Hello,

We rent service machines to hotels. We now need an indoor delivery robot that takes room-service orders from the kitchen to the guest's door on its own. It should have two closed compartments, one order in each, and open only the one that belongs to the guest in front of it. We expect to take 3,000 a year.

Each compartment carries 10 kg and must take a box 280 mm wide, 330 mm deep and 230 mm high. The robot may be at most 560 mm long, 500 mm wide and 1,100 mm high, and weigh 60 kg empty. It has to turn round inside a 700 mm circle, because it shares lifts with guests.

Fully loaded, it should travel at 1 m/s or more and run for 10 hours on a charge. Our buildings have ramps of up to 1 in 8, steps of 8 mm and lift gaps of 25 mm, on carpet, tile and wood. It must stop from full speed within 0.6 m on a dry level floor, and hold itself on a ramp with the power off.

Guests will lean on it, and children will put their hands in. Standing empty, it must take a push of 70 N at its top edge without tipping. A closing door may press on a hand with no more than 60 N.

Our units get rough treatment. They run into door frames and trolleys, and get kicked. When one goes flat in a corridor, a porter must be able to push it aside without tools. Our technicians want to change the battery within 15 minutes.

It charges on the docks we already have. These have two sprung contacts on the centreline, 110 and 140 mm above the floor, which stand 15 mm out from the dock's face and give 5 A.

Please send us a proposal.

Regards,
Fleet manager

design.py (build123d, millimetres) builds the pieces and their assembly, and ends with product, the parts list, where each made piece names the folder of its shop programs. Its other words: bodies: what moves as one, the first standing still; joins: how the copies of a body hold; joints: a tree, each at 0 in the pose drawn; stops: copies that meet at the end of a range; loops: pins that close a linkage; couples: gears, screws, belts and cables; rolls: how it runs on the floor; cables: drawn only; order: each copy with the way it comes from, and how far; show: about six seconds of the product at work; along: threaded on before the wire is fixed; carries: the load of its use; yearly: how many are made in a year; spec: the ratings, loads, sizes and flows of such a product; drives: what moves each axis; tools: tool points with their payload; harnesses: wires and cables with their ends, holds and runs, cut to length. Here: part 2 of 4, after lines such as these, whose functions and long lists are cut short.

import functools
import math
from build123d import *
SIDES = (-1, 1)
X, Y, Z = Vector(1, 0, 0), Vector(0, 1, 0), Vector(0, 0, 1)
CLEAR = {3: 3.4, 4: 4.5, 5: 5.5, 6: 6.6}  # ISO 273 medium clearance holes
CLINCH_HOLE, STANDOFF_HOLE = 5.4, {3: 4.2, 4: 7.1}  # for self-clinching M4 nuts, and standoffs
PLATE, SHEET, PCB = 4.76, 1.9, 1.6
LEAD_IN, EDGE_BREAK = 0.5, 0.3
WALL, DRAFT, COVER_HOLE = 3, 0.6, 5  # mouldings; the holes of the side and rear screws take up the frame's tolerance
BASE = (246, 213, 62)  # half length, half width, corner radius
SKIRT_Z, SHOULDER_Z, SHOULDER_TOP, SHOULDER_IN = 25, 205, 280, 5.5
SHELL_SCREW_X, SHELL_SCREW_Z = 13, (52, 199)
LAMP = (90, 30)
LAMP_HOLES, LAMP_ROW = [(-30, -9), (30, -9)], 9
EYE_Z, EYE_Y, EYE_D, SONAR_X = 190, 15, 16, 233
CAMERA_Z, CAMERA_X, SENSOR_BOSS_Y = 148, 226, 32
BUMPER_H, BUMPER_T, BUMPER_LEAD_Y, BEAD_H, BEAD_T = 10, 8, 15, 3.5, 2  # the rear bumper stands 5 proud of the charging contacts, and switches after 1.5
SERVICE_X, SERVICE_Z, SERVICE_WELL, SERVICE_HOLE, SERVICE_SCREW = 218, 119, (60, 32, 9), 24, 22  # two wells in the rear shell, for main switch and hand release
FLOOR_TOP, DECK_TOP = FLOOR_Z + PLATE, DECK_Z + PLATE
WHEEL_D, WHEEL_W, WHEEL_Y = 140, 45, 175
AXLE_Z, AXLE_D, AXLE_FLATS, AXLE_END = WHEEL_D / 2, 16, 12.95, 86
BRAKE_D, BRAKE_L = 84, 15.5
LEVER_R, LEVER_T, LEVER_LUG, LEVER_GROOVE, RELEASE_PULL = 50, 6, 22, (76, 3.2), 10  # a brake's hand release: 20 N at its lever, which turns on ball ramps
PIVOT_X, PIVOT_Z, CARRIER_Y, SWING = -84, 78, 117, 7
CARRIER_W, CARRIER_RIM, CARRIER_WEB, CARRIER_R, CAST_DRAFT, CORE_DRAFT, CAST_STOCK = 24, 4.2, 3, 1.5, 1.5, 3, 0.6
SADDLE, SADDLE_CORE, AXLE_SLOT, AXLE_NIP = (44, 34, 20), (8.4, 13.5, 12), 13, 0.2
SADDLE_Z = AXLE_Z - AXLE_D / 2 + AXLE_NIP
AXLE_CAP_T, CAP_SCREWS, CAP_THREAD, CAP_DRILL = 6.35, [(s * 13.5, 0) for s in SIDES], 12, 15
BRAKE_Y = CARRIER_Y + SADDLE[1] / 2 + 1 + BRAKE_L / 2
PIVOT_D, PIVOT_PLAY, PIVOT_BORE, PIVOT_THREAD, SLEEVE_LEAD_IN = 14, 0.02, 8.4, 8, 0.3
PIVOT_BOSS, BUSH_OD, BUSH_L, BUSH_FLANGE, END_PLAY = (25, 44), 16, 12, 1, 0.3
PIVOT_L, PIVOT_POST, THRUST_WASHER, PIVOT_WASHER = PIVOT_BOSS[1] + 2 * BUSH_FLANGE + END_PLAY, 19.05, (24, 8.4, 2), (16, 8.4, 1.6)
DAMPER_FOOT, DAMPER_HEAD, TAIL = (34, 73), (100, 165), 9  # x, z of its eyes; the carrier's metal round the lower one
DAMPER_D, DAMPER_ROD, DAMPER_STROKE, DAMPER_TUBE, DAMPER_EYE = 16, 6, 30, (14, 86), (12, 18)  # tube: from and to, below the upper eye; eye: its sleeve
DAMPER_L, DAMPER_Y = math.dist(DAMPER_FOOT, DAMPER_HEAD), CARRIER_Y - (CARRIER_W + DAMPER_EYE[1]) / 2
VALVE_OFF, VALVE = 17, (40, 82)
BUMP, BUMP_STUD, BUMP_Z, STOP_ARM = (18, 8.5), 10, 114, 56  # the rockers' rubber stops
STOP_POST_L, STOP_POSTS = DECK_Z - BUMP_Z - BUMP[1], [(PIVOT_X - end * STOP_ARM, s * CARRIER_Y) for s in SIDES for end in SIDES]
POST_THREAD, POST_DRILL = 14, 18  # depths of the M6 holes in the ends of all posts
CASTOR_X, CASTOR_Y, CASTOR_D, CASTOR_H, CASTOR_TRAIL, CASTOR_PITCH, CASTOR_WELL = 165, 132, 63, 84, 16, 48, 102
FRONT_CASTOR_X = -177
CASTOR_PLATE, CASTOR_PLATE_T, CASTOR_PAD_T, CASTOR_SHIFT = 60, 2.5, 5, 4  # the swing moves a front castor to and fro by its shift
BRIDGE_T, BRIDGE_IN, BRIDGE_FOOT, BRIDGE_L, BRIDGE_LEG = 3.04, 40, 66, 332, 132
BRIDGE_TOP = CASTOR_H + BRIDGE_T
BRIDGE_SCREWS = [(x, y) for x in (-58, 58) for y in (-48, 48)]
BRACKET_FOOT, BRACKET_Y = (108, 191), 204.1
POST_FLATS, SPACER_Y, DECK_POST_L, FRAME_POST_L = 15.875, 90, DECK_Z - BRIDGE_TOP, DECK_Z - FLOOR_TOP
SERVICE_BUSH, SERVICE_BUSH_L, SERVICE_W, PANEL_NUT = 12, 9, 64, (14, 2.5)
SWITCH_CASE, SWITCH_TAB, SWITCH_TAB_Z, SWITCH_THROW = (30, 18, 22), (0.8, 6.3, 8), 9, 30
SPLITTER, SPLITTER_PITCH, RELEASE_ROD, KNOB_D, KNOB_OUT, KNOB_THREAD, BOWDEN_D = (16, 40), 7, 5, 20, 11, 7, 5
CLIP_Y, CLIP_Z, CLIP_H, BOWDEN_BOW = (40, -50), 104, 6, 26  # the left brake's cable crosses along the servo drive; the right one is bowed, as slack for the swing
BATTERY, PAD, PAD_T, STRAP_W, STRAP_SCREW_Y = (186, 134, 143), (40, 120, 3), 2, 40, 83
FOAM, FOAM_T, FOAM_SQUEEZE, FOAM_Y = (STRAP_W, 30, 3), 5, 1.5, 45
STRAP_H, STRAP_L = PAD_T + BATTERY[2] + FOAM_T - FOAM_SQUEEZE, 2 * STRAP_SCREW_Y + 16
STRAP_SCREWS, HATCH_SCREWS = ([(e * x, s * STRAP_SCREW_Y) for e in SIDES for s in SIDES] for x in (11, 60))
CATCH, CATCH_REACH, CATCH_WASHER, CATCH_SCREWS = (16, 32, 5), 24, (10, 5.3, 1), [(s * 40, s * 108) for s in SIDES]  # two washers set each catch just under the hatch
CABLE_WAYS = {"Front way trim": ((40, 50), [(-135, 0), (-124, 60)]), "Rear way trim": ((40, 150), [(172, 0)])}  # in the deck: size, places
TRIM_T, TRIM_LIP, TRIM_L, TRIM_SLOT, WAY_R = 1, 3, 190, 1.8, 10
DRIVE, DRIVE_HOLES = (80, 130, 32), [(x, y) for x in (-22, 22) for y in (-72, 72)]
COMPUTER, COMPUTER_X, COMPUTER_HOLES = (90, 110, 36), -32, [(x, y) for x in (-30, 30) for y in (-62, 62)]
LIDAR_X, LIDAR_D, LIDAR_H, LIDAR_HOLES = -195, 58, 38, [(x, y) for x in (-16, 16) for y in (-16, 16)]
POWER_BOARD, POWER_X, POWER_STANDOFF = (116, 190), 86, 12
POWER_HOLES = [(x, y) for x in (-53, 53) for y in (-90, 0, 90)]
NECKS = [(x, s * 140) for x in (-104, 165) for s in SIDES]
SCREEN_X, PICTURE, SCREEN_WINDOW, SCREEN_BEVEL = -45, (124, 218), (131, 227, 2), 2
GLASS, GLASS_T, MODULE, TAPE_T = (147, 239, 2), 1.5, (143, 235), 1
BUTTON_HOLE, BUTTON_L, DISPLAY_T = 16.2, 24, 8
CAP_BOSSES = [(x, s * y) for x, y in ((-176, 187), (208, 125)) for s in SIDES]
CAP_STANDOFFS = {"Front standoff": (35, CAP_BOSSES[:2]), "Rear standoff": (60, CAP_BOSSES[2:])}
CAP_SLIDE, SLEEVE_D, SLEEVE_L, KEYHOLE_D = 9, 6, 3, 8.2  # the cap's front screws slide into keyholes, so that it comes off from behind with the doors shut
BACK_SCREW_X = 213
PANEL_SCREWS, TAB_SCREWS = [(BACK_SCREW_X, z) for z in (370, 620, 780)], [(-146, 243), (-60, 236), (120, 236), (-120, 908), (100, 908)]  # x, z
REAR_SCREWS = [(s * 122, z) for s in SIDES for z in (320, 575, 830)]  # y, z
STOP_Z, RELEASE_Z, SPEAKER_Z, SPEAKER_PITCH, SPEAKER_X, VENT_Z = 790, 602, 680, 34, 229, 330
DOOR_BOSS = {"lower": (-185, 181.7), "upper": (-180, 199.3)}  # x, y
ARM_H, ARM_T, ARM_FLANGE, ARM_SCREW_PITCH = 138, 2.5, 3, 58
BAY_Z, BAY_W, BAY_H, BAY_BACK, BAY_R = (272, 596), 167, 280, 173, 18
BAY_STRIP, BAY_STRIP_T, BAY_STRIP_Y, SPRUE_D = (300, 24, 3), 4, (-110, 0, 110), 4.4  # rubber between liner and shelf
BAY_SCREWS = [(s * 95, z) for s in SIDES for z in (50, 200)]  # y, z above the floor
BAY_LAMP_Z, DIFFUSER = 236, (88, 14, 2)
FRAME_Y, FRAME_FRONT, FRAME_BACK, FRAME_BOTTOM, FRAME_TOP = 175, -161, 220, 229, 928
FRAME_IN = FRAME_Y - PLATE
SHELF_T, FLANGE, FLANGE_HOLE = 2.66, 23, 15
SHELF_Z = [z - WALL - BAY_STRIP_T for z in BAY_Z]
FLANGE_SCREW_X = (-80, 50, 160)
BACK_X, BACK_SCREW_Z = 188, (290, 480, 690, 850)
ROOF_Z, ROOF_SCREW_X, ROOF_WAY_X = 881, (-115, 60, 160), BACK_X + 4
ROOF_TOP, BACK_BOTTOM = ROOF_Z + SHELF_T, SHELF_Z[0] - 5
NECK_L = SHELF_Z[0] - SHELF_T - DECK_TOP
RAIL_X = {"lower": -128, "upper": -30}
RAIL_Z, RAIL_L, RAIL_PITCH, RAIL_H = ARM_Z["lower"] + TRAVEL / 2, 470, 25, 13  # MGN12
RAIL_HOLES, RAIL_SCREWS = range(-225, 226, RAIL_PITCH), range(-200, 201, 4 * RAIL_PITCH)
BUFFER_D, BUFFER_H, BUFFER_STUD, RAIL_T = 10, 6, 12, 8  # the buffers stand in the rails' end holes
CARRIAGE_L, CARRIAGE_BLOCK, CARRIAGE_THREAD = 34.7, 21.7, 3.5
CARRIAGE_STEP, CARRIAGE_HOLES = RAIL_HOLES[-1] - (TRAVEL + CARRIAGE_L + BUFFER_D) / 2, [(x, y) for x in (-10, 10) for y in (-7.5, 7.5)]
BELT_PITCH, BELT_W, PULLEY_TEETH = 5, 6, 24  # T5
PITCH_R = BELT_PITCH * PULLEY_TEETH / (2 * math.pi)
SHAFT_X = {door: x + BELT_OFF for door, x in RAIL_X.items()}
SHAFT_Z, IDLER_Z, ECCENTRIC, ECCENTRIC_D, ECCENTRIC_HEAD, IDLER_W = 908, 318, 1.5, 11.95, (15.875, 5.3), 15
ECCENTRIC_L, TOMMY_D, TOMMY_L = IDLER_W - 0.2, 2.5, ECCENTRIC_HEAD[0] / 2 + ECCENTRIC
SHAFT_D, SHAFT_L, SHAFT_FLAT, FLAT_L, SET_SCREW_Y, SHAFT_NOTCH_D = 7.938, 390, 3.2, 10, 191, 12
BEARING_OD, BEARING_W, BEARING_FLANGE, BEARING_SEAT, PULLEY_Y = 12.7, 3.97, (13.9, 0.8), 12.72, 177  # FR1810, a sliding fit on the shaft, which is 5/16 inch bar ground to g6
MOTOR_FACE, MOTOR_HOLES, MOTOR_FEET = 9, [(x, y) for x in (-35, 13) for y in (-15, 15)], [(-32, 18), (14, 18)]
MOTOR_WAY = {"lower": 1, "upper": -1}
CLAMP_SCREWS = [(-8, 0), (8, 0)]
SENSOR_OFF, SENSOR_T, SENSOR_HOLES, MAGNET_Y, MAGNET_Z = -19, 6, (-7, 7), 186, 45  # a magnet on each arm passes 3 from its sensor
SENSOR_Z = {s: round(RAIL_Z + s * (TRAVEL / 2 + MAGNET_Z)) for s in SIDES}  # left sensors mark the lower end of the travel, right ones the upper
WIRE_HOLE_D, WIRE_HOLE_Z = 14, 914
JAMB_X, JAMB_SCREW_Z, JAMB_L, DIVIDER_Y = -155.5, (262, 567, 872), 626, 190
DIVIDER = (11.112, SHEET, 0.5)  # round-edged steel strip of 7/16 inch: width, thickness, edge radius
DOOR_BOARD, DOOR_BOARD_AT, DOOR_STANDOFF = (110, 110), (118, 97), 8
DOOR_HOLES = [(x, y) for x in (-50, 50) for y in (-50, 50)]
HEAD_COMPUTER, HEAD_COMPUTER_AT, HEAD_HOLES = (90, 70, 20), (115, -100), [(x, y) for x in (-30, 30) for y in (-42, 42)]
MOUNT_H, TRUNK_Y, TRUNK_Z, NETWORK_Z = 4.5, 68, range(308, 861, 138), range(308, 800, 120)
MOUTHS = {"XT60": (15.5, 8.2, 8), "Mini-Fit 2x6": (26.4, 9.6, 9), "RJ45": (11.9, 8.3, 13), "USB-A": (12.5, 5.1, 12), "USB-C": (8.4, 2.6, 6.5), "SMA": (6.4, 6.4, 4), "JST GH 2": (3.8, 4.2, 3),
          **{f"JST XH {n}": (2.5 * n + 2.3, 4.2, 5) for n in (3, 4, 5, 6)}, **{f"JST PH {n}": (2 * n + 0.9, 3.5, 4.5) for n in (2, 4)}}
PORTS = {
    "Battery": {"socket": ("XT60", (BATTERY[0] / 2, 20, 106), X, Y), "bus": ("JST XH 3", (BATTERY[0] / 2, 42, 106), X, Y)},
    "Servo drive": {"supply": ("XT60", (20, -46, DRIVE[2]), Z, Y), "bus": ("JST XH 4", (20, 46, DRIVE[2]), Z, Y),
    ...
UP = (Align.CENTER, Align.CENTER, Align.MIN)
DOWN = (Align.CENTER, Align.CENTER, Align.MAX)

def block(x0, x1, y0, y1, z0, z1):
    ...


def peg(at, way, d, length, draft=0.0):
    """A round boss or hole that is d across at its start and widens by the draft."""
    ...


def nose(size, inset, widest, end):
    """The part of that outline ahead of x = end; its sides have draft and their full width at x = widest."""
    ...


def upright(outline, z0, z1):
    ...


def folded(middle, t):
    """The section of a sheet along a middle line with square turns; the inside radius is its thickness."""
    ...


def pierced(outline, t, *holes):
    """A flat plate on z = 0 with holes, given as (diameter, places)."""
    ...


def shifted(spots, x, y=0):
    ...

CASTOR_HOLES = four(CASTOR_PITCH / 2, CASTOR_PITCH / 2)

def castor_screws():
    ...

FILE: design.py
def make_castor_bridge():
    """A hat section that stands between the rear castors and reaches over them as a channel."""
    leg, top, foot = BRIDGE_IN + BRIDGE_T / 2, BRIDGE_TOP - FLOOR_TOP - BRIDGE_T / 2, BRIDGE_T / 2
    with BuildPart() as bridge:
        with BuildSketch(Plane.XZ):
            add(folded([(-BRIDGE_FOOT, foot), (-leg, foot), (-leg, top), (leg, top), (leg, foot), (BRIDGE_FOOT, foot)], BRIDGE_T))
        extrude(amount=BRIDGE_L / 2, both=True)
        with BuildSketch(Plane.YZ):  # room for the castors to swing
            with GridLocations(BRIDGE_LEG + 150, 0, 2, 1):
                RectangleRounded(150, 2 * (top - 18), 6)
        extrude(amount=BRIDGE_FOOT, both=True, mode=Mode.SUBTRACT)
        for d, spots in ((CLEAR[5], BRIDGE_SCREWS + castor_screws()), (CLEAR[6], [(0, s * SPACER_Y) for s in SIDES]), (CLINCH_HOLE, DRIVE_HOLES)):
            with Locations(*spots):
                Hole(d / 2)
    return bridge.part


def make_service_bracket():
    """Stands on the rear bolts of a castor. It holds the main switch or the hand release, and takes two screws of the rear shell."""
    back, bolts = SERVICE_X - SHEET / 2, shifted(CASTOR_HOLES[2:], CASTOR_X)
    height = SERVICE_Z - BRIDGE_TOP
    with BuildPart() as bracket:
        with BuildSketch(Plane.XZ):
            add(folded([(bolts[0][0] - 14, SHEET / 2), (back, SHEET / 2), (back, height + SERVICE_WELL[1] / 2)], SHEET))
        extrude(amount=SERVICE_W / 2, both=True)
        fillet(bracket.edges().filter_by(Axis.Z).group_by(Axis.X)[0] + bracket.edges().filter_by(Axis.X).group_by(Axis.Z)[-1], 4)
        add([peg((SERVICE_X, y, height), -X, d, SHEET) for y, d in ((-SERVICE_SCREW, CLINCH_HOLE), (0, SERVICE_BUSH + 0.2), (SERVICE_SCREW, CLINCH_HOLE))], mode=Mode.SUBTRACT)
        with Locations(*bolts):
            Hole(CLEAR[5] / 2)
    return bracket.part


def make_side_bracket():
    """Spans a wheel and takes the shells' side screws; y = 0 is its inner face."""
    with BuildPart() as bracket:
        with BuildSketch(Plane.YZ):
            add(folded([(-21, SHEET / 2), (SHEET / 2, SHEET / 2), (SHEET / 2, 200)], SHEET))
        extrude(amount=BRACKET_FOOT[0] + 12, both=True)
        wide, top = BRACKET_FOOT[0] + 12, SHELL_SCREW_Z[1] + 9 - FLOOR_TOP
        with BuildSketch(Plane.XZ) as outline:
            Polygon((-wide, 0), (wide, 0), (wide, 28), (12, top), (-12, top), (-wide, 28), align=None)
            Polygon((-80, 32), (80, 32), (0, top - 26), align=None, mode=Mode.SUBTRACT)
            fillet([v for v in outline.vertices() if v.Y > 1], 6)
            RectangleRounded(2 * (wide - 24), 16, 2, mode=Mode.SUBTRACT)
        extrude(amount=30, both=True, mode=Mode.INTERSECT)
        add([peg((s * BRACKET_FOOT[0], BRACKET_FOOT[1] - BRACKET_Y, 0), (0, 0, 1), CLEAR[4], SHEET) for s in SIDES], mode=Mode.SUBTRACT)
        add([peg((0, 0, z - FLOOR_TOP), (0, 1, 0), STANDOFF_HOLE[4], SHEET) for z in SHELL_SCREW_Z], mode=Mode.SUBTRACT)
    return bracket.part


def make_battery_tray():
    """A hatch under the floor plate that carries the pack."""
    end = BATTERY[0] / 2 + 0.5 + SHEET / 2
    with BuildPart() as tray:
        with BuildSketch(Plane.XZ):
            add(folded([(-end, 22), (-end, SHEET / 2), (end, SHEET / 2), (end, 22)], SHEET))
        extrude(amount=BATTERY[1] / 2, both=True)
        fillet(tray.edges().filter_by(Axis.X).group_by(Axis.Z)[-1], 5)
        with BuildSketch():  # wings
            RectangleRounded(150, STRAP_L + 14, 8)
        extrude(amount=SHEET)
        for d, spots in ((CLINCH_HOLE, STRAP_SCREWS), (CLEAR[5], HATCH_SCREWS)):
            with Locations(*spots):
                Hole(d / 2)
    return tray.part


def make_hatch_catch():
    """Reaches under the hatch's edge and holds the pack when the hatch's screws are out; it turns aside about its own screw."""
    with BuildSketch() as outline:
        with Locations((0, CATCH[1] / 2 - CATCH_REACH)):
            RectangleRounded(*CATCH)
    return pierced(outline.sketch, SHEET, (CLEAR[5], [(0, 0)]))


def make_battery_strap():
    """Squeezes the foam on top of the pack by 30%."""
    leg, top, foot = BATTERY[1] / 2 + 1 + SHEET / 2, STRAP_H + SHEET / 2, SHEET / 2
    with BuildPart() as strap:
        with BuildSketch(Plane.YZ):
            add(folded([(-STRAP_L / 2, foot), (-leg, foot), (-leg, top), (leg, top), (leg, foot), (STRAP_L / 2, foot)], SHEET))
        extrude(amount=STRAP_W / 2, both=True)
        fillet(strap.edges().filter_by(Axis.Z).filter_by(lambda e: abs(e.center().Y) > STRAP_SCREW_Y), 4)
        with Locations(*STRAP_SCREWS):
            Hole(CLEAR[4] / 2)
    return strap.part


def make_battery_pad():
    with BuildPart() as pad:
        with BuildSketch():
            RectangleRounded(*PAD)
        extrude(amount=PAD_T)
    return pad.part


def make_battery_foam():
    with BuildPart() as foam:
        with BuildSketch():
            RectangleRounded(*FOAM)
        extrude(amount=FOAM_T)
    return foam.part


def stop_face(arm):
    """The point (x, z) of a carrier's top that the full swing lays against a bump stop, arm from the pivot."""
    point = Vector(arm, BUMP_Z - PIVOT_Z).rotate(Axis.Z, -math.copysign(SWING, arm))
    return PIVOT_X + point.X, PIVOT_Z + point.Y


def cored_holes(reach):
    """For the axle cap's screws, from their ends downward."""
    return [peg((*p, SADDLE_Z + CAP_DRILL), -Z, 3.8, reach, CAST_DRAFT) for p in CAP_SCREWS]


def carrier_casting():
    """A ribbed web, parted at y = 0, with stock on the castor's pad and the axle's saddle. It serves on either side."""
    toe, knee, tail = FRONT_CASTOR_X + 2 - CASTOR_PLATE / 2, FRONT_CASTOR_X + 10 + CASTOR_PLATE / 2, DAMPER_FOOT[0] + TAIL
    far, belly = STOP_ARM + BUMP[0] / 2 + 2, SADDLE_Z + 1.5
    corners = [(toe, CASTOR_H + 0.5), (knee, CASTOR_H + 0.5), (PIVOT_X - 16, belly), (tail, belly), (tail, DAMPER_FOOT[1] + TAIL + 4),
               stop_face(far), (PIVOT_X, PIVOT_Z + (BUMP_Z - PIVOT_Z) / math.cos(math.radians(SWING))), stop_face(-far), (toe, CASTOR_H + 13)]
    with BuildSketch() as outline:
        Polygon(*corners, align=None)
    with BuildSketch() as pockets:
        Polygon(*corners, align=None)
        offset(amount=-CARRIER_RIM, kind=Kind.INTERSECTION)
        with Locations(stop_face(-STOP_ARM), stop_face(STOP_ARM + 5)):  # ribs under the stops
            Rectangle(CARRIER_RIM, 2 * BUMP_Z, mode=Mode.SUBTRACT)
        with Locations((PIVOT_X, PIVOT_Z)):  # hub and its ribs
            Circle(PIVOT_BOSS[0] / 2 + 0.5, mode=Mode.SUBTRACT)
            for turn, length in ((15, 67), (90, BUMP_Z - PIVOT_Z)):
                Rectangle(length, CARRIER_RIM, turn, (Align.MIN, Align.CENTER), Mode.SUBTRACT)
        with Locations((SADDLE[0] / 2 - 1, SADDLE_Z)):
            Rectangle(SADDLE[0] - CARRIER_RIM, 2 * SADDLE[2] - 2, align=(Align.MAX, Align.CENTER), mode=Mode.SUBTRACT)
        with Locations(DAMPER_FOOT):
            Rectangle(DAMPER_EYE[0] + 1, DAMPER_EYE[0] + 1, mode=Mode.SUBTRACT)
        with Locations((stop_face(-STOP_ARM)[0], CASTOR_H)):
            Rectangle(CASTOR_PLATE + 22, 2 * CASTOR_PAD_T, align=(Align.MAX, Align.CENTER), mode=Mode.SUBTRACT)
        fillet(pockets.vertices(), CARRIER_R)
    with BuildSketch() as pad:
        with Locations((FRONT_CASTOR_X, CASTOR_H + (CASTOR_PAD_T - CAST_STOCK) / 2)):
            RectangleRounded(CASTOR_PLATE + 4, CASTOR_PAD_T + CAST_STOCK + 1, 1.5)
    with BuildSketch() as saddle:
        with Locations((0, SADDLE_Z + (SADDLE[2] - CAST_STOCK) / 2)):
            RectangleRounded(SADDLE[0], SADDLE[2] + CAST_STOCK + 0.5, 1.5)
    with BuildSketch() as boss:
        with Locations((PIVOT_X, PIVOT_Z)):
            Circle(PIVOT_BOSS[0] / 2)
    with BuildSketch() as cores:  # beside the cap's screws
        with Locations(*[(x + math.copysign(0.5, x), SADDLE_Z + SADDLE[2] / 2) for x, _ in CAP_SCREWS]):
            RectangleRounded(*SADDLE_CORE[:2], 2)
    with BuildSketch() as bores:
        with Locations((PIVOT_X, PIVOT_Z)):
            Circle(BUSH_OD / 2 - 1)
        with Locations(DAMPER_FOOT):
            Circle(2)
        with Locations((0, AXLE_Z - AXLE_D / 2)):
            RectangleRounded(AXLE_SLOT - 3 * CAST_STOCK, 2 * AXLE_D - 3 * CAST_STOCK, 1)
    with BuildPart() as casting:
        for shape, start, end, draft, mode in ((outline, 0, CARRIER_W / 2, CAST_DRAFT, Mode.ADD), (pockets, CARRIER_WEB / 2, CARRIER_W / 2, -CORE_DRAFT, Mode.SUBTRACT),
                                               (pad, 0, CASTOR_PLATE / 2, CAST_DRAFT, Mode.ADD), (saddle, 0, SADDLE[1] / 2, CAST_DRAFT, Mode.ADD), (boss, 0, PIVOT_BOSS[1] / 2, CAST_DRAFT, Mode.ADD),
                                               (cores, SADDLE[1] / 2 - SADDLE_CORE[2], SADDLE[1] / 2, -CORE_DRAFT, Mode.SUBTRACT), (bores, 0, PIVOT_BOSS[1] / 2, -CAST_DRAFT, Mode.SUBTRACT)):
            extrude(Plane.XZ.offset(start) * shape.sketch, end - start, dir=-Y, taper=draft, mode=mode)
            if shape in (pockets, cores):
                fillet(casting.faces().filter_by(Plane.XZ).filter_by_position(Axis.Y, -start - 0.1, -start + 0.1).edges(), 1)
        mirror(about=Plane.XZ)
        add(cored_holes(CAP_DRILL + 2), mode=Mode.SUBTRACT)
    return casting.part


def make_wheel_carrier():
    """The slot takes the axle's flats; the bore is H7 for the bushes."""
    with BuildPart() as carrier:
        add(carrier_casting())
        for x, length, z in ((FRONT_CASTOR_X, CASTOR_PLATE + 6, CASTOR_H), (0, SADDLE[0] + 2, SADDLE_Z), (0, AXLE_SLOT, AXLE_Z + AXLE_D / 2)):
            with Locations((x, 0, z)):
                Box(length, 2 * CASTOR_PLATE, 2 * AXLE_D, align=DOWN, mode=Mode.SUBTRACT)
        for s in SIDES:
            add(peg((PIVOT_X, 0, PIVOT_Z), Y * s, BUSH_OD, PIVOT_BOSS[1]), mode=Mode.SUBTRACT)
            add(peg((PIVOT_X, s * (PIVOT_BOSS[1] / 2 - LEAD_IN), PIVOT_Z), Y * s, BUSH_OD, 1, 45), mode=Mode.SUBTRACT)
        add([peg((*p, CASTOR_H), Z, CLEAR[5], CASTOR_PAD_T + 1) for p in shifted(CASTOR_HOLES, FRONT_CASTOR_X)], mode=Mode.SUBTRACT)
        add(peg((DAMPER_FOOT[0], -CARRIER_W / 2, DAMPER_FOOT[1]), Y, 6, CARRIER_W), mode=Mode.SUBTRACT)
        add([peg((*p, SADDLE_Z), Z, d, depth) for p in CAP_SCREWS for d, depth in ((6, CAP_THREAD), (5, CAP_DRILL))], mode=Mode.SUBTRACT)
    return carrier.part


def make_pivot_sleeve():
    """The ground journal of a rocker. The pivot screw, at 18 N m or 11 kN, clamps it between washers and posts."""
    with BuildPart() as sleeve:
        Cylinder((PIVOT_D - PIVOT_PLAY) / 2, PIVOT_L)
        chamfer(sleeve.edges().filter_by(GeomType.CIRCLE), SLEEVE_LEAD_IN)
        Hole(PIVOT_BORE / 2)
    return sleeve.part


def make_axle_cap():
    """It bears on the axle and stays clear of the saddle. Its two screws are tightened in turn to 4.5 N m."""
    with BuildSketch() as outline:
        RectangleRounded(*SADDLE[:2], 4)
    return pierced(outline.sketch, AXLE_CAP_T, (CLEAR[6], CAP_SCREWS))


def tapped_post(length, flats=POST_FLATS, sides=6, cross=None):
    """Hexagon or square bar, which a spanner holds, tapped M6 in both ends. cross is the diameter and height of a hole through its flats."""
    with BuildPart() as post:
        with BuildSketch():
            RegularPolygon(flats / 2, sides, major_radius=False, rotation=90 - 180 / sides)
        extrude(amount=length)
        for z, way in ((0, Z), (length, -Z)):
            add([peg((0, 0, z), way, 6, POST_THREAD), peg((0, 0, z), way, 5, POST_DRILL)], mode=Mode.SUBTRACT)
        if cross:
            add(peg((0, -flats / 2, cross[1]), Y, cross[0], flats), mode=Mode.SUBTRACT)
    return post.part


def make_frame_post():
    return tapped_post(FRAME_POST_L)


def make_damper_post():
    return tapped_post(FRAME_POST_L, cross=(6, DAMPER_HEAD[1] - FLOOR_TOP))


def make_inner_pivot_post():
    return tapped_post(FRAME_POST_L, PIVOT_POST, 4, (PIVOT_THREAD, PIVOT_Z - FLOOR_TOP))


def make_outer_pivot_post():
    return tapped_post(FRAME_POST_L, PIVOT_POST, 4, (PIVOT_BORE, PIVOT_Z - FLOOR_TOP))


def make_stop_post():
    return tapped_post(STOP_POST_L)


def make_deck_post():
    return tapped_post(DECK_POST_L)


def make_neck_post():
    return tapped_post(NECK_L)


def ring(outside, bore, height):
    with BuildPart() as part:
        Cylinder(outside / 2, height, align=UP)
        Hole(bore / 2)
    return part.part


# ---------------------------------------------------------------- cabinet frame and door gear

FRAME_SCREWS = ([(x, z - FLANGE_HOLE) for z in SHELF_Z for x in FLANGE_SCREW_X] + [(x, ROOF_Z + FLANGE_HOLE) for x in ROOF_SCREW_X]
                + [(BACK_SCREW_X, z) for z in BACK_SCREW_Z])
RAIL_SPOTS = [(x, RAIL_Z + z) for x in RAIL_X.values() for z in RAIL_SCREWS]
BUFFER_SPOTS = [(x, RAIL_Z + end * RAIL_HOLES[-1]) for x in RAIL_X.values() for end in SIDES]


def make_side_plate():
    """Drawn flat: its y is the robot's height."""
    with BuildSketch() as outline:
        Polygon((FRAME_FRONT, FRAME_BOTTOM + 7), (-105, FRAME_BOTTOM + 7), (-90, FRAME_BOTTOM), (FRAME_BACK, FRAME_BOTTOM),
                (FRAME_BACK, ROOF_Z), (BACK_X, FRAME_TOP), (FRAME_FRONT, FRAME_TOP), align=None)
        fillet(outline.vertices(), 4)
        with Locations(*[(115, z + BAY_H / 2 - 5) for z in BAY_Z]):
            RectangleRounded(120, 230, 20, mode=Mode.SUBTRACT)
        with Locations(*[(x - 4, z) for x in SHAFT_X.values() for z in (450, 730)]):
            RectangleRounded(40, 190, 15, mode=Mode.SUBTRACT)
    sensors = [(x + SENSOR_OFF, z + v) for x in RAIL_X.values() for z in SENSOR_Z.values() for v in SENSOR_HOLES]
    return pierced(outline.sketch, PLATE, (CLEAR[4], FRAME_SCREWS + PANEL_SCREWS), (3, RAIL_SPOTS + BUFFER_SPOTS + sensors + [(JAMB_X, z) for z in JAMB_SCREW_Z]), (4, TAB_SCREWS),
                   (5, [(x + ECCENTRIC, IDLER_Z) for x in SHAFT_X.values()]), (BEARING_SEAT, [(x, SHAFT_Z) for x in SHAFT_X.values()]),
                   (WIRE_HOLE_D, [(x + SENSOR_OFF, WIRE_HOLE_Z) for x in RAIL_X.values()]))


def channel(x0, x1, t, flange, hole, screws):
    """A sheet between the side plates, on z = 0, with both edges bent up and holes for clinch nuts in them."""
    y = FRAME_IN - t / 2
    with BuildPart() as part:
        with BuildSketch(Plane.YZ.offset(x0)):
            add(folded([(-y, flange), (-y, t / 2), (y, t / 2), (y, flange)], t))
        extrude(amount=x1 - x0)
        fillet(part.edges().filter_by(Axis.Y).group_by(Axis.Z)[-1], 3)
        add([peg((x, -FRAME_Y, hole), (0, 1, 0), CLINCH_HOLE, 2 * FRAME_Y) for x in screws], mode=Mode.SUBTRACT)
    return part.part


def make_shelf():
    """Fitted with its flanges down."""
    with BuildPart() as shelf:
        add(channel(FRAME_FRONT + 2, BACK_X - 2, SHELF_T, FLANGE, FLANGE_HOLE, FLANGE_SCREW_X))
        with Locations(*NECKS):
            Hole(CLEAR[6] / 2)
        add(peg((TAB_SCREWS[0][0], -FRAME_Y, FLANGE), Y, 9, 2 * FRAME_Y), mode=Mode.SUBTRACT)  # notches for the tips of the panels' front screws
    return shelf.part


def motor_place(door):
    """The gearbox's face; the two motors point away from each other."""
    way = MOTOR_WAY[door]
    return Plane((SHAFT_X[door], -way * MOTOR_FACE, SHAFT_Z), (way, 0, 0), (0, way, 0)).location


MOTOR_FOOT_SPOTS = [(SHAFT_X[door] + way * x, way * (y - MOTOR_FACE)) for door, way in MOTOR_WAY.items() for x, y in MOTOR_FEET]


def make_roof():
    with BuildPart() as roof:
        add(channel(FRAME_FRONT + 8, BACK_X - 2, SHELF_T, FLANGE, FLANGE_HOLE, ROOF_SCREW_X))
        add([peg((x, -FRAME_Y, SHAFT_Z - ROOF_Z), Y, SHAFT_NOTCH_D, 2 * FRAME_Y) for x in SHAFT_X.values()], mode=Mode.SUBTRACT)  # notches that clear the cross shafts
        with BuildSketch():  # ears for the cap's screws
            with Locations((CAP_BOSSES[0][0], 0)):
                RectangleRounded(28, 2 * (CAP_BOSSES[1][1] + 8), 6)
            with Locations(*shifted(CAP_BOSSES[:2], -CAP_SLIDE)):  # keyholes
                RectangleRounded(18, 16, 6)
                Circle(KEYHOLE_D / 2, mode=Mode.SUBTRACT)
                SlotOverall(CAP_SLIDE + SLEEVE_D / 2 + 0.5, SLEEVE_D + 0.2, align=(Align.MIN, Align.CENTER), mode=Mode.SUBTRACT)
            with Locations((25, 0)):
                RectangleRounded(388, 2 * (FRAME_IN - 8), 5)
            with Locations((ROOF_WAY_X + 28, 0)):  # way up for the cables
                RectangleRounded(56, 210, 8, mode=Mode.SUBTRACT)
        extrude(amount=SHELF_T)
        for d, spots in ((CLEAR[4], CAP_BOSSES[2:]), (CLINCH_HOLE, MOTOR_FOOT_SPOTS + shifted(HEAD_HOLES, *HEAD_COMPUTER_AT)), (STANDOFF_HOLE[3], shifted(DOOR_HOLES, *DOOR_BOARD_AT))):
            with Locations(*spots):
                Hole(d / 2)
    return roof.part


def make_back_plate():
    """Drawn flat: its x is the robot's height. Fitted with its flanges to the rear."""
    with BuildPart() as back:
        add(channel(BACK_BOTTOM, ROOF_Z - 2, SHEET, FRAME_BACK - BACK_X, BACK_SCREW_X - BACK_X, BACK_SCREW_Z))
        add([peg((z, -FRAME_Y, x - BACK_X), (0, 1, 0), CLEAR[4], 2 * FRAME_Y) for x, z in PANEL_SCREWS], mode=Mode.SUBTRACT)
        with BuildSketch():  # windows for the bay lamps
            with Locations(*[(z + BAY_LAMP_Z - LAMP_ROW, 0) for z in BAY_Z]):
                RectangleRounded(LAMP[1] + 8, LAMP[0] + 8, 4)
        extrude(amount=SHEET, mode=Mode.SUBTRACT)
        for d, spots in ((CLEAR[4], [(floor + z, y) for floor in BAY_Z for y, z in BAY_SCREWS]), (SPRUE_D + 0.6, [(z + BAY_H / 2, 0) for z in BAY_Z]), (CLINCH_HOLE, [(z, y) for y, z in REAR_SCREWS])):
            with Locations(*spots):
                Hole(d / 2)
    return back.part


def make_motor_bracket():
    """In the motor's frame: the gearbox lies under z = 0, the roof at +y."""
    foot = SHAFT_Z - ROOF_TOP - SHEET / 2
    with BuildPart() as bracket:
        with BuildSketch(Plane.YZ.offset(-43)):
            add(folded([(-22, SHEET / 2), (foot, SHEET / 2), (foot, 26)], SHEET))
        extrude(amount=65)
        fillet(bracket.edges().filter_by(Axis.Z).group_by(Axis.Y)[0] + bracket.edges().filter_by(Axis.Y).group_by(Axis.Z)[-1], 3)
        Hole(9)
        with Locations(*MOTOR_HOLES):
            Hole(CLEAR[4] / 2)
        add([peg((x, foot - SHEET, z), (0, 1, 0), CLEAR[4], 2 * SHEET) for x, z in MOTOR_FEET], mode=Mode.SUBTRACT)
    return bracket.part


def arm_section(door):
    """Corners (x, y) of a door arm's extrusion: flange on the door, web through the slot, land for the magnet, seat on the carriages."""
    front, _ = DOOR_BOSS[door]
    seat, rail = FRAME_Y + RAIL_H, RAIL_X[door]
    back, land = front + ARM_FLANGE, rail + SENSOR_OFF
    tail = [(land - 3.5, MAGNET_Y), (land + 3.5, MAGNET_Y), (land + 4, seat), (rail + 42, seat), (rail + 42, seat + ARM_T), (rail + 16, seat + ARM_T), (rail + 15, seat + ARM_FLANGE)]
    if door == "lower":
        web = 184.8
        return [(front, 178), (back, 178), (back, web), (land - 6, web), *tail, (land + 3, seat + ARM_FLANGE), (land, MAGNET_Y + ARM_T), (land - 4, MAGNET_Y + ARM_T), (land - 6.5, web + ARM_T), (front, web + ARM_T)]
    web = 193.8
    return [(front, web), (land - 11, web), *tail, (land - 4.5, seat + ARM_FLANGE), (land - 10, web + ARM_T), (back, web + ARM_T), (back, 202.4), (front, 202.4)]

def carriage_screws(door):
    return [spot for s in SIDES for spot in shifted(CARRIAGE_HOLES, RAIL_X[door], s * CARRIAGE_STEP)]


def clamp_screws(door):
    return shifted(CLAMP_SCREWS, SHAFT_X[door] - PITCH_R)


def arm_holes(door):
    """Start, direction and depth of each M3 clearance hole."""
    return ([((*DOOR_BOSS[door], k * ARM_SCREW_PITCH), (1, 0, 0), ARM_FLANGE) for k in (-1, 0, 1)]
            + [((x, FRAME_Y + RAIL_H, z), (0, 1, 0), ARM_FLANGE) for x, z in carriage_screws(door) + clamp_screws(door)])


def door_arm(door):
    with BuildPart() as arm:
        with BuildSketch():
            Polygon(*arm_section(door), align=None)
        extrude(amount=ARM_H / 2, both=True)
        add([peg(at, way, CLEAR[3], depth) for at, way, depth in arm_holes(door)], mode=Mode.SUBTRACT)
    return arm.part


def make_upper_arm():
    return door_arm("upper")


def make_lower_arm():
    return door_arm("lower")


def make_belt_clamp():
    """Pushed over the belt from the side; x = 0 is the belt's pitch line, z = 0 the face on the arm."""
    with BuildPart() as clamp:
        with BuildSketch():
            RectangleRounded(24, 6 * BELT_PITCH + 2, 3)
        extrude(amount=-2.5, taper=1)
        with BuildSketch(Plane.XY.offset(-2.5)):  # a smooth jaw for the belt's back, a toothed one for its face
            with Locations((-1.6, 0), (2.9, 0)):
                Rectangle(2.2, 6 * BELT_PITCH + 1.8)
            with Locations((1.3, 0)):
                with GridLocations(0, BELT_PITCH, 1, 7):
                    Rectangle(1.6, 1.8)
        extrude(amount=-7, taper=0.5)
        for x, y in CLAMP_SCREWS:
            add(peg((x, y, -9), (0, 0, 1), 6, 7, 1))
            add(peg((x, y, 0), (0, 0, -1), 2.2, 9, DRAFT), mode=Mode.SUBTRACT)
    return clamp.part


def make_idler_eccentric():
    """Turned about its screw with a tommy bar, it tightens the belt; the screw then clamps the idler's race under its head."""
    with BuildPart() as eccentric:
        Cylinder(ECCENTRIC_HEAD[0] / 2, ECCENTRIC_HEAD[1], align=UP)
        Cylinder(ECCENTRIC_D / 2, ECCENTRIC_L, align=DOWN)
        chamfer(eccentric.edges().sort_by(Axis.Z)[0], LEAD_IN)
        with Locations((ECCENTRIC, 0)):
            Hole(CLEAR[5] / 2)
        add(peg((-ECCENTRIC_HEAD[0] / 2, 0, ECCENTRIC_HEAD[1] / 2), X, TOMMY_D, TOMMY_L), mode=Mode.SUBTRACT)
    return eccentric.part


def jamb_section():
    return [(FRAME_FRONT + x, FRAME_Y + y) for x, y in ((0, 0), (9.5, 0), (9.5, 2), (2, 2), (2, 8.5), (0, 8.5))]


def make_door_jamb():
    with BuildPart() as jamb:
        with BuildSketch():
            Polygon(*jamb_section(), align=None)
        extrude(amount=JAMB_L / 2, both=True)
        add([peg((JAMB_X, FRAME_Y, z - JAMB_SCREW_Z[1]), (0, 1, 0), CLEAR[3], 2) for z in JAMB_SCREW_Z], mode=Mode.SUBTRACT)
    return jamb.part


def make_slot_divider():
    """The strip between the two doors' slots."""
    with BuildPart() as divider:
        with BuildSketch(Plane.XZ):
            RectangleRounded(*DIVIDER, align=(Align.CENTER, Align.MIN))
        extrude(amount=JAMB_L / 2, both=True)
        with Locations(*[(0, z - JAMB_SCREW_Z[1]) for z in JAMB_SCREW_Z[::2]]):
            Hole(CLEAR[3] / 2)
    return divider.part


def bare_board(size, holes):
    with BuildSketch() as outline:
        Rectangle(*size)
    return pierced(outline.sketch, PCB, (3.2, holes))


def make_power_board():
    return bare_board(POWER_BOARD, POWER_HOLES)


def make_door_board():
    return bare_board(DOOR_BOARD, DOOR_HOLES)


def make_lamp_board():
    return bare_board(LAMP, LAMP_HOLES)


# ---------------------------------------------------------------- bought units


def turned(*corners):
    with BuildPart() as part:
        with BuildSketch(Plane.XZ):
            Polygon(*corners, align=None)
        revolve(axis=Axis.Z)
    return part.part


def with_ports(name, unit):
    with BuildPart() as part:
        add(unit)
        for kind, at, out, row in PORTS[name].values():
            length, width, depth = MOUTHS[kind]
            with Locations(Plane(at, row, out).offset(-depth)):
                Box(length, width, depth, align=UP, mode=Mode.SUBTRACT)
                Box(0.6 * length, width / 4, depth - 1, align=UP)  # its contacts
    return part.part


def cable_lug(x, foot):
    return block(x - LEVER_T / 2, x + LEVER_T / 2, foot, LEVER_R + 5, -5, 5) - peg((x - LEVER_T, LEVER_R, 0), X, 2, 2 * LEVER_T)


def make_hub_stator():
    """Axle, wound core and the brake's magnet body, whose springs press its armature on the rotor's disc; z points outward from the wheel's middle, y up."""
    end, shoulder = AXLE_END - WHEEL_Y, CARRIER_Y + SADDLE[1] / 2 - WHEEL_Y
    with BuildPart() as stator:
        add(turned((0, end), (AXLE_D / 2, end), (AXLE_D / 2, -14.9), (11, -14.9), (11, -3), (32, -3), (32, -13), (48, -13), (48, 13), (32, 13), (32, 3), (11, 3), (11, 12.9), (AXLE_D / 2, 12.9), (AXLE_D / 2, 20), (0, 20)))
        with Locations((0, 0, BRAKE_Y - WHEEL_Y)):
            Cylinder(BRAKE_D / 2, BRAKE_L)
            add([cable_lug(s * LEVER_LUG, 32) for s in SIDES])  # the release cable's sheath bears on either
        with Locations((0, 0, BRAKE_Y - WHEEL_Y - LEVER_GROOVE[1] / 2)):
            add(ring(BRAKE_D + 1, *LEVER_GROOVE), mode=Mode.SUBTRACT)
        with Locations(*[(s * (AXLE_FLATS / 2 + 2), 0, end) for s in SIDES]):
            Box(4, AXLE_D, shoulder - end, align=UP, mode=Mode.SUBTRACT)
    return stator.part


def make_brake_lever():
    """Turned either way, it lifts the armature against its springs."""
    seat, width = LEVER_GROOVE[0] + 0.1, LEVER_GROOVE[1] - 0.2
    with BuildPart() as lever:
        with BuildSketch():
            Circle(BRAKE_D / 2)
            Rectangle(LEVER_T, LEVER_R - 4, align=(Align.CENTER, Align.MIN))
            Circle(seat / 2, mode=Mode.SUBTRACT)
        extrude(amount=width / 2, both=True)
        add(cable_lug(0, LEVER_R - 6))
    return lever.part


def make_hub_rotor():
    seat = AXLE_D / 2 + 0.05
    return turned((seat, -24), (BRAKE_D / 2 - 2, -24), (BRAKE_D / 2 - 2, -21), (56, -21), (56, 21), (26, 21), (22, 24), (0, 24), (0, 21), (seat, 21), (seat, 13), (18, 13), (18, 17), (48.6, 17), (48.6, -17), (18, -17), (18, -15), (seat, -15))


def make_hub_tyre():
    with BuildPart() as tyre:
        Cylinder(WHEEL_D / 2, WHEEL_W)
        fillet(tyre.edges().filter_by(GeomType.CIRCLE), 7)
        Hole(56)
        with Locations((0, 0, -9), (0, 0, 7)):  # tread grooves
            add(ring(WHEEL_D + 2, WHEEL_D - 4, 2), mode=Mode.SUBTRACT)
    return tyre.part


def make_bush():
    """As pressed in: a split steel strip, whose bore is 14 to 14.06 in an H7 seat."""
    bore, outside, end, rim = PIVOT_D / 2, BUSH_OD / 2, BUSH_FLANGE - BUSH_L, BUSH_OD / 2 + 3
    return turned((bore, BUSH_FLANGE), (bore, end), (outside - 0.4, end), (outside, end + 0.8), (outside, 0), (rim, 0), (rim, BUSH_FLANGE))


def damper_end(z, shank_to):
    """An eye across y, with its shank along z."""
    with BuildPart() as end:
        add([peg((0, -4, z), Y, 18, 8), pin(DAMPER_ROD, *sorted((z, shank_to)))])
        add(peg((0, -4, z), Y, DAMPER_EYE[0] - 1.9, 8), mode=Mode.SUBTRACT)
    return end.part


def make_damper():
    """Tube and valve; z runs from the upper eye to the lower one."""
    top, bottom = DAMPER_TUBE
    with BuildPart() as damper:
        add([damper_end(0, top), pin(DAMPER_D, top, bottom)])
        add([pin(DAMPER_D, *VALVE).moved(Pos(VALVE_OFF, 0, 0)), block(0, VALVE_OFF, -6, 6, bottom - 20, bottom - 6)])
        add([pin(DAMPER_ROD + 0.1, bottom - 8, bottom), pin(DAMPER_D - 3, bottom - 14 - DAMPER_STROKE, bottom - 8)], mode=Mode.SUBTRACT)
    return damper.part


def make_damper_rod():
    piston = DAMPER_TUBE[1] - 14 - DAMPER_STROKE / 2
    with BuildPart() as rod:
        add([damper_end(DAMPER_L, piston), pin(DAMPER_D - 3.1, piston, piston + 6)])
    return rod.part


def make_damper_eye():
    r, end = DAMPER_EYE[0] / 2, DAMPER_EYE[1] / 2
    return turned((3.05, -end), (r, -end), (r, -4.1), (r - 1, -4.1), (r - 1, 4.1), (r, 4.1), (r, end), (3.05, end))


def make_bump_stop():
    r, height = BUMP[0] / 2, BUMP[1]
    return turned((0, -BUMP_STUD), (3, -BUMP_STUD), (3, 0), (r, 0), (r, height - 1), (r - 1, height), (0, height))


def make_main_switch():
    """z = 0 is its shoulder behind the panel; the lever swings toward x."""
    with BuildPart() as switch:
        Box(*SWITCH_CASE, align=DOWN)
        Cylinder(SERVICE_BUSH / 2, SERVICE_BUSH_L, align=UP)
        with Locations((0, 0, SERVICE_BUSH_L - 2)):
            Sphere(3.55, mode=Mode.SUBTRACT)
        with Locations(*[(s * SWITCH_TAB_Z, 0, -SWITCH_CASE[2]) for s in SIDES]):
            Box(*SWITCH_TAB, align=DOWN)
    return switch.part


def make_switch_lever():
    with BuildPart() as lever:
        Cone(1.5, 2.7, 16, align=UP)
        fillet(lever.edges().sort_by(Axis.Z)[-1], 2)
        Sphere(3.5)
    return lever.part


def make_hand_release():
    """A barrel in which one rod draws two cables; z = 0 is its shoulder behind the panel."""
    d, length = SPLITTER
    with BuildPart() as barrel:
        add([pin(d, -length, 0), pin(SERVICE_BUSH, 0, SERVICE_BUSH_L)])
        add([pin(RELEASE_ROD + 0.1, -10, SERVICE_BUSH_L), pin(d - 4, -18 - RELEASE_PULL, -10)], mode=Mode.SUBTRACT)
        add([peg((0, s * SPLITTER_PITCH / 2, -length), Z, 2, length / 2) for s in SIDES], mode=Mode.SUBTRACT)
    return barrel.part


def make_release_rod():
    with BuildPart() as rod:
        add([pin(RELEASE_ROD, -10 - RELEASE_PULL, KNOB_OUT + KNOB_THREAD), pin(SPLITTER[0] - 4.1, -18 - RELEASE_PULL, -10 - RELEASE_PULL)])
    return rod.part


def make_release_knob():
    with BuildPart() as knob:
        add(turned((RELEASE_ROD / 2, 0), (4.5, 0), (4.5, 5), (KNOB_D / 2, 7), (KNOB_D / 2, 12), (0, 12), (0, KNOB_THREAD + 1), (RELEASE_ROD / 2, KNOB_THREAD + 1)))
        fillet(knob.edges().sort_by(Axis.Z)[-1], 3)
    return knob.part


def make_cable_clip():
    """The cable lies along x."""
    with BuildPart() as clip:
        Box(16, 16, 1.5, align=UP)
        Box(8, BOWDEN_D + 3, CLIP_H + 2, align=UP)
        add(peg((-4, 0, CLIP_H), X, BOWDEN_D, 8), mode=Mode.SUBTRACT)
    return clip.part


def make_castor_plate():
    with BuildPart() as plate:
        with BuildSketch():
            RectangleRounded(CASTOR_PLATE, CASTOR_PLATE, 5)
            with GridLocations(CASTOR_PITCH, CASTOR_PITCH, 2, 2):
                Circle(CLEAR[5] / 2, mode=Mode.SUBTRACT)
        extrude(amount=-CASTOR_PLATE_T)
        add(turned((0, -CASTOR_PLATE_T), (0, -14.5), (6, -14.5), (6, -12.6), (4, -12.6), (4, -6), (18, -6), (15, -CASTOR_PLATE_T)))  # upper race and king pin
    return plate.part


def make_castor_fork():
    axle = CASTOR_D / 2 - CASTOR_H
    with BuildPart() as fork:
        with BuildSketch(Plane.XZ) as side:
            Polygon((-18, -10), (CASTOR_TRAIL - 5, axle - 8), (CASTOR_TRAIL + 10, axle - 8), (19, -10), align=None)
            fillet(side.vertices().group_by(Axis.Y)[0], 6)
        extrude(amount=15, both=True)
        add(block(-30, 50, -12.5, 12.5, -CASTOR_H, -12.5), mode=Mode.SUBTRACT)
        add(peg((0, 0, -6.05), (0, 0, -1), 37, 4, 20))  # lower race
        Cylinder(4.1, 13, align=DOWN, mode=Mode.SUBTRACT)
        add(peg((CASTOR_TRAIL, -15, axle), (0, 1, 0), 6, 30))
        add([peg((CASTOR_TRAIL, s * 15, axle), (0, s, 0), 10, 2.5) for s in SIDES])
    return fork.part


def make_castor_wheel():
    with BuildPart() as wheel:
        Cylinder(CASTOR_D / 2, 21)
        fillet(wheel.edges().filter_by(GeomType.CIRCLE), 4)
        Cylinder(8, 24.6)
        Hole(3.05)
    return wheel.part


def make_battery():
    with BuildPart() as pack:
        Box(*BATTERY, align=UP)
        fillet(pack.edges(), 4)
    return with_ports("Battery", pack.part)


def finned_case(size, holes):
    """An aluminium case with cooling fins and a mounting flange."""
    with BuildPart() as case:
        Box(*size, align=UP)
        fillet(case.edges().filter_by(Axis.Z), 3)
        with Locations((0, 0, size[2])):
            with GridLocations(0, 7, 1, size[1] // 14):
                Box(size[0], 4, 4, align=DOWN, mode=Mode.SUBTRACT)
        Box(size[0] - 14, 2 * holes[-1][1] + 12, 2, align=UP)
        with Locations(*holes):
            Hole(CLEAR[4] / 2)
    return case.part


def make_servo_drive():
    return with_ports("Servo drive", finned_case(DRIVE, DRIVE_HOLES))


def make_navigation_computer():
    return with_ports("Navigation computer", finned_case(COMPUTER, COMPUTER_HOLES))


def make_screen_computer():
    return with_ports("Screen computer", finned_case(HEAD_COMPUTER, HEAD_HOLES))


def make_tie_mount():
    """The bundle lies along x; its tie passes under the bridge."""
    with BuildPart() as mount:
        Box(19, 19, 1.5, align=UP)
        Box(8, 5, MOUNT_H, align=UP)
        with Locations((0, 0, 1.5)):
            Box(4, 5, 1.5, align=UP, mode=Mode.SUBTRACT)
    return mount.part


def make_grommet():
    with BuildPart() as grommet:
        Cylinder(9, 2, align=UP)
        with Locations((0, 0, -PLATE)):  # the lip that is pushed through
            Cylinder(8, 2, align=DOWN)
        fillet(grommet.edges(), 0.8)
        Cylinder(WIRE_HOLE_D / 2, PLATE, align=DOWN)
        Hole(5)
    return grommet.part


def way_trim(name):
    """Edge trim that lines a cable way of the deck."""
    (length, width), _ = CABLE_WAYS[name]
    with BuildPart() as trim:
        for z, height, grow, mode in ((-TRIM_T, TRIM_T, TRIM_LIP, Mode.ADD), (0, PLATE, 0, Mode.ADD), (PLATE, TRIM_T, TRIM_LIP, Mode.ADD), (-TRIM_T, PLATE + 2 * TRIM_T, -TRIM_T, Mode.SUBTRACT)):
            with BuildSketch(Plane.XY.offset(z)):
                RectangleRounded(length + 2 * grow, width + 2 * grow, WAY_R + grow)
            extrude(amount=height, mode=mode)
    return trim.part


def make_edge_trim():
    """Along x; the sheet's edge lies on z = 0 and the sheet below it."""
    with BuildPart() as trim:
        with Locations((0, 0, 1.5)):
            Box(TRIM_L, 5, 8, align=DOWN)
        fillet(trim.edges().filter_by(Axis.X).group_by(Axis.Z)[-1], 2)
        Box(TRIM_L, TRIM_SLOT, 8, align=DOWN, mode=Mode.SUBTRACT)
    return trim.part


def make_antenna():
    with BuildPart() as antenna:
        Cylinder(22, 14, align=UP)
        fillet(antenna.edges().sort_by(Axis.Z)[-1], 4)
    return antenna.part


def make_lidar():
    with BuildPart() as lidar:
        add(turned((0, 0), (LIDAR_D / 2, 0), (LIDAR_D / 2, 18), (25, 19), (23, LIDAR_H - 1), (21, LIDAR_H), (0, LIDAR_H)))
        with Locations(*LIDAR_HOLES):
            Cylinder(1.5, 6, align=UP, mode=Mode.SUBTRACT)
    return lidar.part


def sensor_plate(height):
    with BuildSketch() as outline:
        RectangleRounded(2 * SENSOR_BOSS_Y + 10, height, 3)
    return pierced(outline.sketch, PCB, (3.2, [(s * SENSOR_BOSS_Y, 0) for s in SIDES])).moved(Pos(0, 0, -PCB))


def make_sonar():
    with BuildPart() as sonar:
        add(sensor_plate(24))
        with Locations(PORTS["Sonar"]["socket"][1]):
            Box(9.9, 4.5, 5, align=UP)
        with GridLocations(2 * EYE_Y, 0, 2, 1):
            Cylinder(EYE_D / 2, 12, align=UP)
    return with_ports("Sonar", sonar.part)


def make_camera():
    with BuildPart() as camera:
        add(sensor_plate(30))
        Box(36, 26, 7, align=UP)
        Cylinder(9, 13, align=UP)
    return with_ports("Camera", camera.part)


def make_bumper():
    with BuildPart() as bumper:
        add(upright(nose(BASE, -BUMPER_T, 0, -0.5), SKIRT_Z, SKIRT_Z + BUMPER_H))
        fillet([e for e in bumper.edges().filter_by(Plane.XY) if e.center().X < -1], 4)
        add(upright(nose(BASE, 0, 0, 0), 0, 50), mode=Mode.SUBTRACT)
    return bumper.part


def make_screen_glass():
    with BuildPart() as glass:
        with BuildSketch():
            RectangleRounded(*GLASS)
            Rectangle(*PICTURE, mode=Mode.SUBTRACT)
        extrude(amount=GLASS_T)
    return glass.part


def make_display():
    with BuildPart() as display:
        Box(*PICTURE, GLASS_T, align=UP)
        Box(*MODULE, DISPLAY_T - GLASS_T, align=DOWN)
    return with_ports("Display", display.part)


def make_push_button():
    return with_ports("Push button", turned((0, -BUTTON_L), (7, -BUTTON_L), (7, -14), (8, -14), (8, 0), (9.5, 0), (8.5, 1.8), (6.2, 1.8), (6.2, 1), (5.8, 1), (5.8, 2), (0, 2)))


def make_stop_button():
    return with_ports("Stop button", turned((0, -BUTTON_L), (7.5, -BUTTON_L), (7.5, -12), (8, -12), (8, 0), (11, 0), (11, 5), (5, 5), (5, 14), (0, 14)))


def make_stop_head():
    with BuildPart() as head:
        with Locations((0, 0, 9)):
            Cylinder(15, 10, align=UP)
        fillet(head.edges().sort_by(Axis.Z)[-1], 5)
        Cylinder(5, 14, align=UP, mode=Mode.SUBTRACT)
    return head.part


def nut(thread, flats, height):
    with BuildPart() as part:
        with BuildSketch():
            RegularPolygon(flats / 2, 6, major_radius=False)
            Circle(thread / 2, mode=Mode.SUBTRACT)
        extrude(amount=height)
    return part.part


def lock_nut(thread, flats, body, height):
    with BuildPart() as part:
        add([nut(thread, flats, body), ring(flats - 0.5, thread, height)])
    return part.part


def make_speaker():
    with BuildPart() as speaker:
        with BuildSketch():
            RectangleRounded(42, 42, 4)
            with GridLocations(SPEAKER_PITCH, SPEAKER_PITCH, 2, 2):
                Circle(1.6, mode=Mode.SUBTRACT)
        extrude(amount=-PCB)
        add(turned((0, -18), (11, -18), (11, -9), (18, -PCB), (0, -PCB)))
        add(turned((0, -5), (5, -5), (17, 0), (0, 0)), mode=Mode.SUBTRACT)
    return with_ports("Speaker", speaker.part)


def rail_bar(length, play):
    half = [(6 + play, -play), (6 + play, 3.6), (5 + play, 4.6), (5 + play, 5.4), (6 + play, 6.4), (6 + play, RAIL_T + play)]
    with BuildPart() as bar:
        with BuildSketch(Plane.XZ):
            Polygon(*half, *[(-x, z) for x, z in half[::-1]], align=None)
        extrude(amount=length / 2, both=True)
    return bar.part


def make_rail():
    with BuildPart() as rail:
        add(rail_bar(RAIL_L, 0))
        with Locations((0, 0, RAIL_T)):
            with GridLocations(0, RAIL_PITCH, 1, len(RAIL_HOLES)):
                CounterBoreHole(1.75, 3, 4.5)
    return rail.part


def make_carriage():
    with BuildPart() as carriage:
        add([block(-13.5, 13.5, -CARRIAGE_BLOCK / 2, CARRIAGE_BLOCK / 2, 3, RAIL_H), block(-13, 13, -CARRIAGE_L / 2, CARRIAGE_L / 2, 3, RAIL_H - 0.5)])
        add(rail_bar(40, 0.05), mode=Mode.SUBTRACT)
        add([peg((x, y, RAIL_H), (0, 0, -1), 3, CARRIAGE_THREAD) for x, y in CARRIAGE_HOLES], mode=Mode.SUBTRACT)
    return carriage.part


def make_buffer():
    return turned((0, -BUFFER_STUD), (1.5, -BUFFER_STUD), (1.5, 0), (BUFFER_D / 2, 0), (BUFFER_D / 2, BUFFER_H - 1), (BUFFER_D / 2 - 1, BUFFER_H), (0, BUFFER_H))


def make_end_sensor():
    with BuildPart() as sensor:
        Box(8, 24, SENSOR_T, align=UP)
        with Locations(*[(0, v) for v in SENSOR_HOLES]):
            Hole(1.6)
    return sensor.part


def make_belt():
    """Endless, along y, about its middle."""
    run, bend = SHAFT_Z - IDLER_Z, math.pi * PITCH_R

    def point(s, out):
        half, s = divmod(s, run + bend)
        turn, r = max(s - run, 0) / PITCH_R, PITCH_R + out
        return Vector(r * math.cos(turn), min(s, run) - run / 2 + r * math.sin(turn)) * (-1) ** half
    tooth = ((-1.3, -0.5), (-0.9, -1.7), (0.9, -1.7), (1.3, -0.5))
    with BuildPart() as belt:
        with BuildSketch():
            SlotCenterToCenter(run, 2 * PITCH_R + 1, rotation=90)
            Polygon(*[point((k + 0.5) * BELT_PITCH + u, out) for k in range(round(2 * (run + bend) / BELT_PITCH)) for u, out in tooth], align=None, mode=Mode.SUBTRACT)
        extrude(amount=BELT_W / 2, both=True)
    return belt.part


@functools.cache
def toothed_wheel():
    tip = PITCH_R - 0.5
    with BuildPart() as wheel:
        with BuildSketch(Plane.XY.offset(1.5)):
            Circle(tip)
            with PolarLocations(tip, PULLEY_TEETH, 180 / PULLEY_TEETH):
                Polygon((0.2, 1.7), (-1.9, 0.9), (-1.9, -0.9), (0.2, -1.7), align=None, mode=Mode.SUBTRACT)
        extrude(amount=BELT_W + 1.5)
        with Locations((0, 0, 0), (0, 0, BELT_W + 3)):
            Cylinder(21, 1.5, align=UP)
    return wheel.part


def make_pulley():
    with BuildPart() as pulley:
        add(toothed_wheel())
        Cylinder(10, 17.5, align=UP)
        Cylinder(4.7, PULLEY_Y - FRAME_Y - BEARING_FLANGE[1], align=DOWN)  # bears on the bearing's inner ring
        Hole(4)
        add(peg((0, 0, SET_SCREW_Y - PULLEY_Y), (1, 0, 0), 4, 10), mode=Mode.SUBTRACT)
    return pulley.part


def make_idler():
    with BuildPart() as idler:
        add(toothed_wheel())
        Hole(8.55)
    return idler.part


def make_idler_race():
    return turned((6, 0), (10, 0), (10, 1.9), (8.5, 1.9), (8.5, 12.6), (10, 12.6), (10, IDLER_W), (6, IDLER_W))


def make_bearing_outer():
    rim, top = BEARING_FLANGE[0] / 2, BEARING_FLANGE[1]
    return turned((4.85, top - BEARING_W), (BEARING_OD / 2, top - BEARING_W), (BEARING_OD / 2, 0), (rim, 0), (rim, top), (4.85, top))


def make_bearing_inner():
    bore, top = SHAFT_D / 2, BEARING_FLANGE[1]
    return turned((bore, top - BEARING_W), (4.8, top - BEARING_W), (4.8, top), (bore, top))


def make_door_motor():
    with BuildPart() as motor:
        add(block(-40, 18, -20, 20, -33, 0))
        fillet(motor.edges().filter_by(Axis.Z), 3)
        add([peg((-40, 0, -16.5), (-1, 0, 0), 31.5, 52), peg((-92, 0, -16.5), (-1, 0, 0), 28, 12)])  # motor and Hall encoder
        Hole(8.05)
        with Locations(*MOTOR_HOLES):
            Cylinder(2, 7, align=DOWN, mode=Mode.SUBTRACT)
    return with_ports("Door motor", motor.part)


def make_door_motor_output():
    with BuildPart() as output:
        add(turned((4, -33), (8, -33), (8, MOTOR_FACE + 5), (4, MOTOR_FACE + 5)))
        add(peg((0, 0, MOTOR_FACE), (0, -1, 0), 4, 8), mode=Mode.SUBTRACT)
    return output.part


def make_cross_shaft():
    """Along x, with flats for the set screws of the motor and both pulleys."""
    with BuildPart() as shaft:
        Cylinder(SHAFT_D / 2, SHAFT_L, rotation=(0, 90, 0))
        with Locations((0, 0, SHAFT_FLAT)):
            with GridLocations((SHAFT_L - FLAT_L) / 2, 0, 3, 1):
                Box(FLAT_L, SHAFT_D, 2, align=UP, mode=Mode.SUBTRACT)
    return shaft.part


def screw(standard, d, length):
    """ISO 7380 button head, ISO 4762 cap head, or a pan head for plastics."""
    head, high = {"ISO7380": (10.5 if d == 6 else 1.9 * d, 0.55 * d), "ISO4762": (1.5 * d + 1, d), "TAPPING": (1.9 * d, 0.8 * d)}[standard]
    with BuildPart() as part:
        Cylinder(head / 2, high, align=UP)
        fillet(part.edges().sort_by(Axis.Z)[-1], 0.1 * d if standard == "ISO4762" else 0.42 * d)
        Cylinder(d / 2, length, align=DOWN)
        with BuildSketch(Plane.XY.offset(high)):
            RegularPolygon(0.32 * d, 6, major_radius=False)
        extrude(amount=-0.6 * high, mode=Mode.SUBTRACT)
    return part.part


def make_clinch_nut():
    return turned((2, -0.9), (2.7, -0.9), (2.7, 0), (3.95, 0), (3.95, 2), (2, 2))


def insert(thread, length):
    return turned((thread / 2, -length), (thread / 2 + 0.5, -length), (thread / 2 + 0.5, 0), (thread / 2, 0))


def pin(d, z0, z1):
    return turned((0, z0), (d / 2, z0), (d / 2, z1), (0, z1))


def cap_standoff(name):
    length, _ = CAP_STANDOFFS[name]
    with BuildPart() as standoff:
        add([nut(4, 8, length), pin(4, 9, length + 6)])
    return standoff.part


# ---------------------------------------------------------------- where each copy stands, in the order of assembly

# Machine screws, set screws and plain nuts go in with medium thread locker, of a kind fit for plastics where they hold a moulding.
# "glue" is the adhesive backing of pads, tapes, trims, mounts, bumpers and antenna, acrylic foam tape at the stiffeners, and adhesive elsewhere.

PLACES, BODIES, JOINS, JOINTS, STOPS, LOOPS, COUPLES, DRIVES = {}, {"frame": []}, [], [], [], [], [], []
HAND = {-1: "left", 1: "right"}


def put(piece, places, body="frame", **joins):
    """Notes copies of a piece, their body and what they are joined to; gives their names."""
    known = PLACES.setdefault(piece, [])
    names = [f"{piece}-{len(known) + k + 1}" for k in range(len(places))]
    known += places
    BODIES.setdefault(body, []).extend(names)
    JOINS.extend([name, other, how] for how, other in joins.items() for name in names)
    return names


def seat(at, way, across=None):
    return Plane(origin=at, x_dir=across, z_dir=way).location


def step(names, way, travel=60):
    return {"put": names, "from": list(way), "travel": travel}


def fasten(piece, points, way, body="frame", travel=30, **joins):
    return step(put(piece, [seat(p, way) for p in points], body, **joins), way, travel)


def level(spots, z):
    return [(x, y, z) for x, y in spots]


def aside(spots, y):
    return [(x, y, z) for x, z in spots]


def spot(place, *point):
    return (place * Pos(*point)).position


def group(name, first, *steps):
    return {"group": name, "steps": [{"put": first}, *steps]}


MOUNTS = {}


def tie_mounts(host, way, places):
    """Sticks them on; places gives each one's point and the way of its bundle, by name."""
    names = put("Tie mount", [seat(at, way, along) for at, along in places.values()], glue=host)
    MOUNTS.update({key: (name, Vector(at), way, along) for name, (key, (at, along)) in zip(names, places.items())})
    return step(names, way)
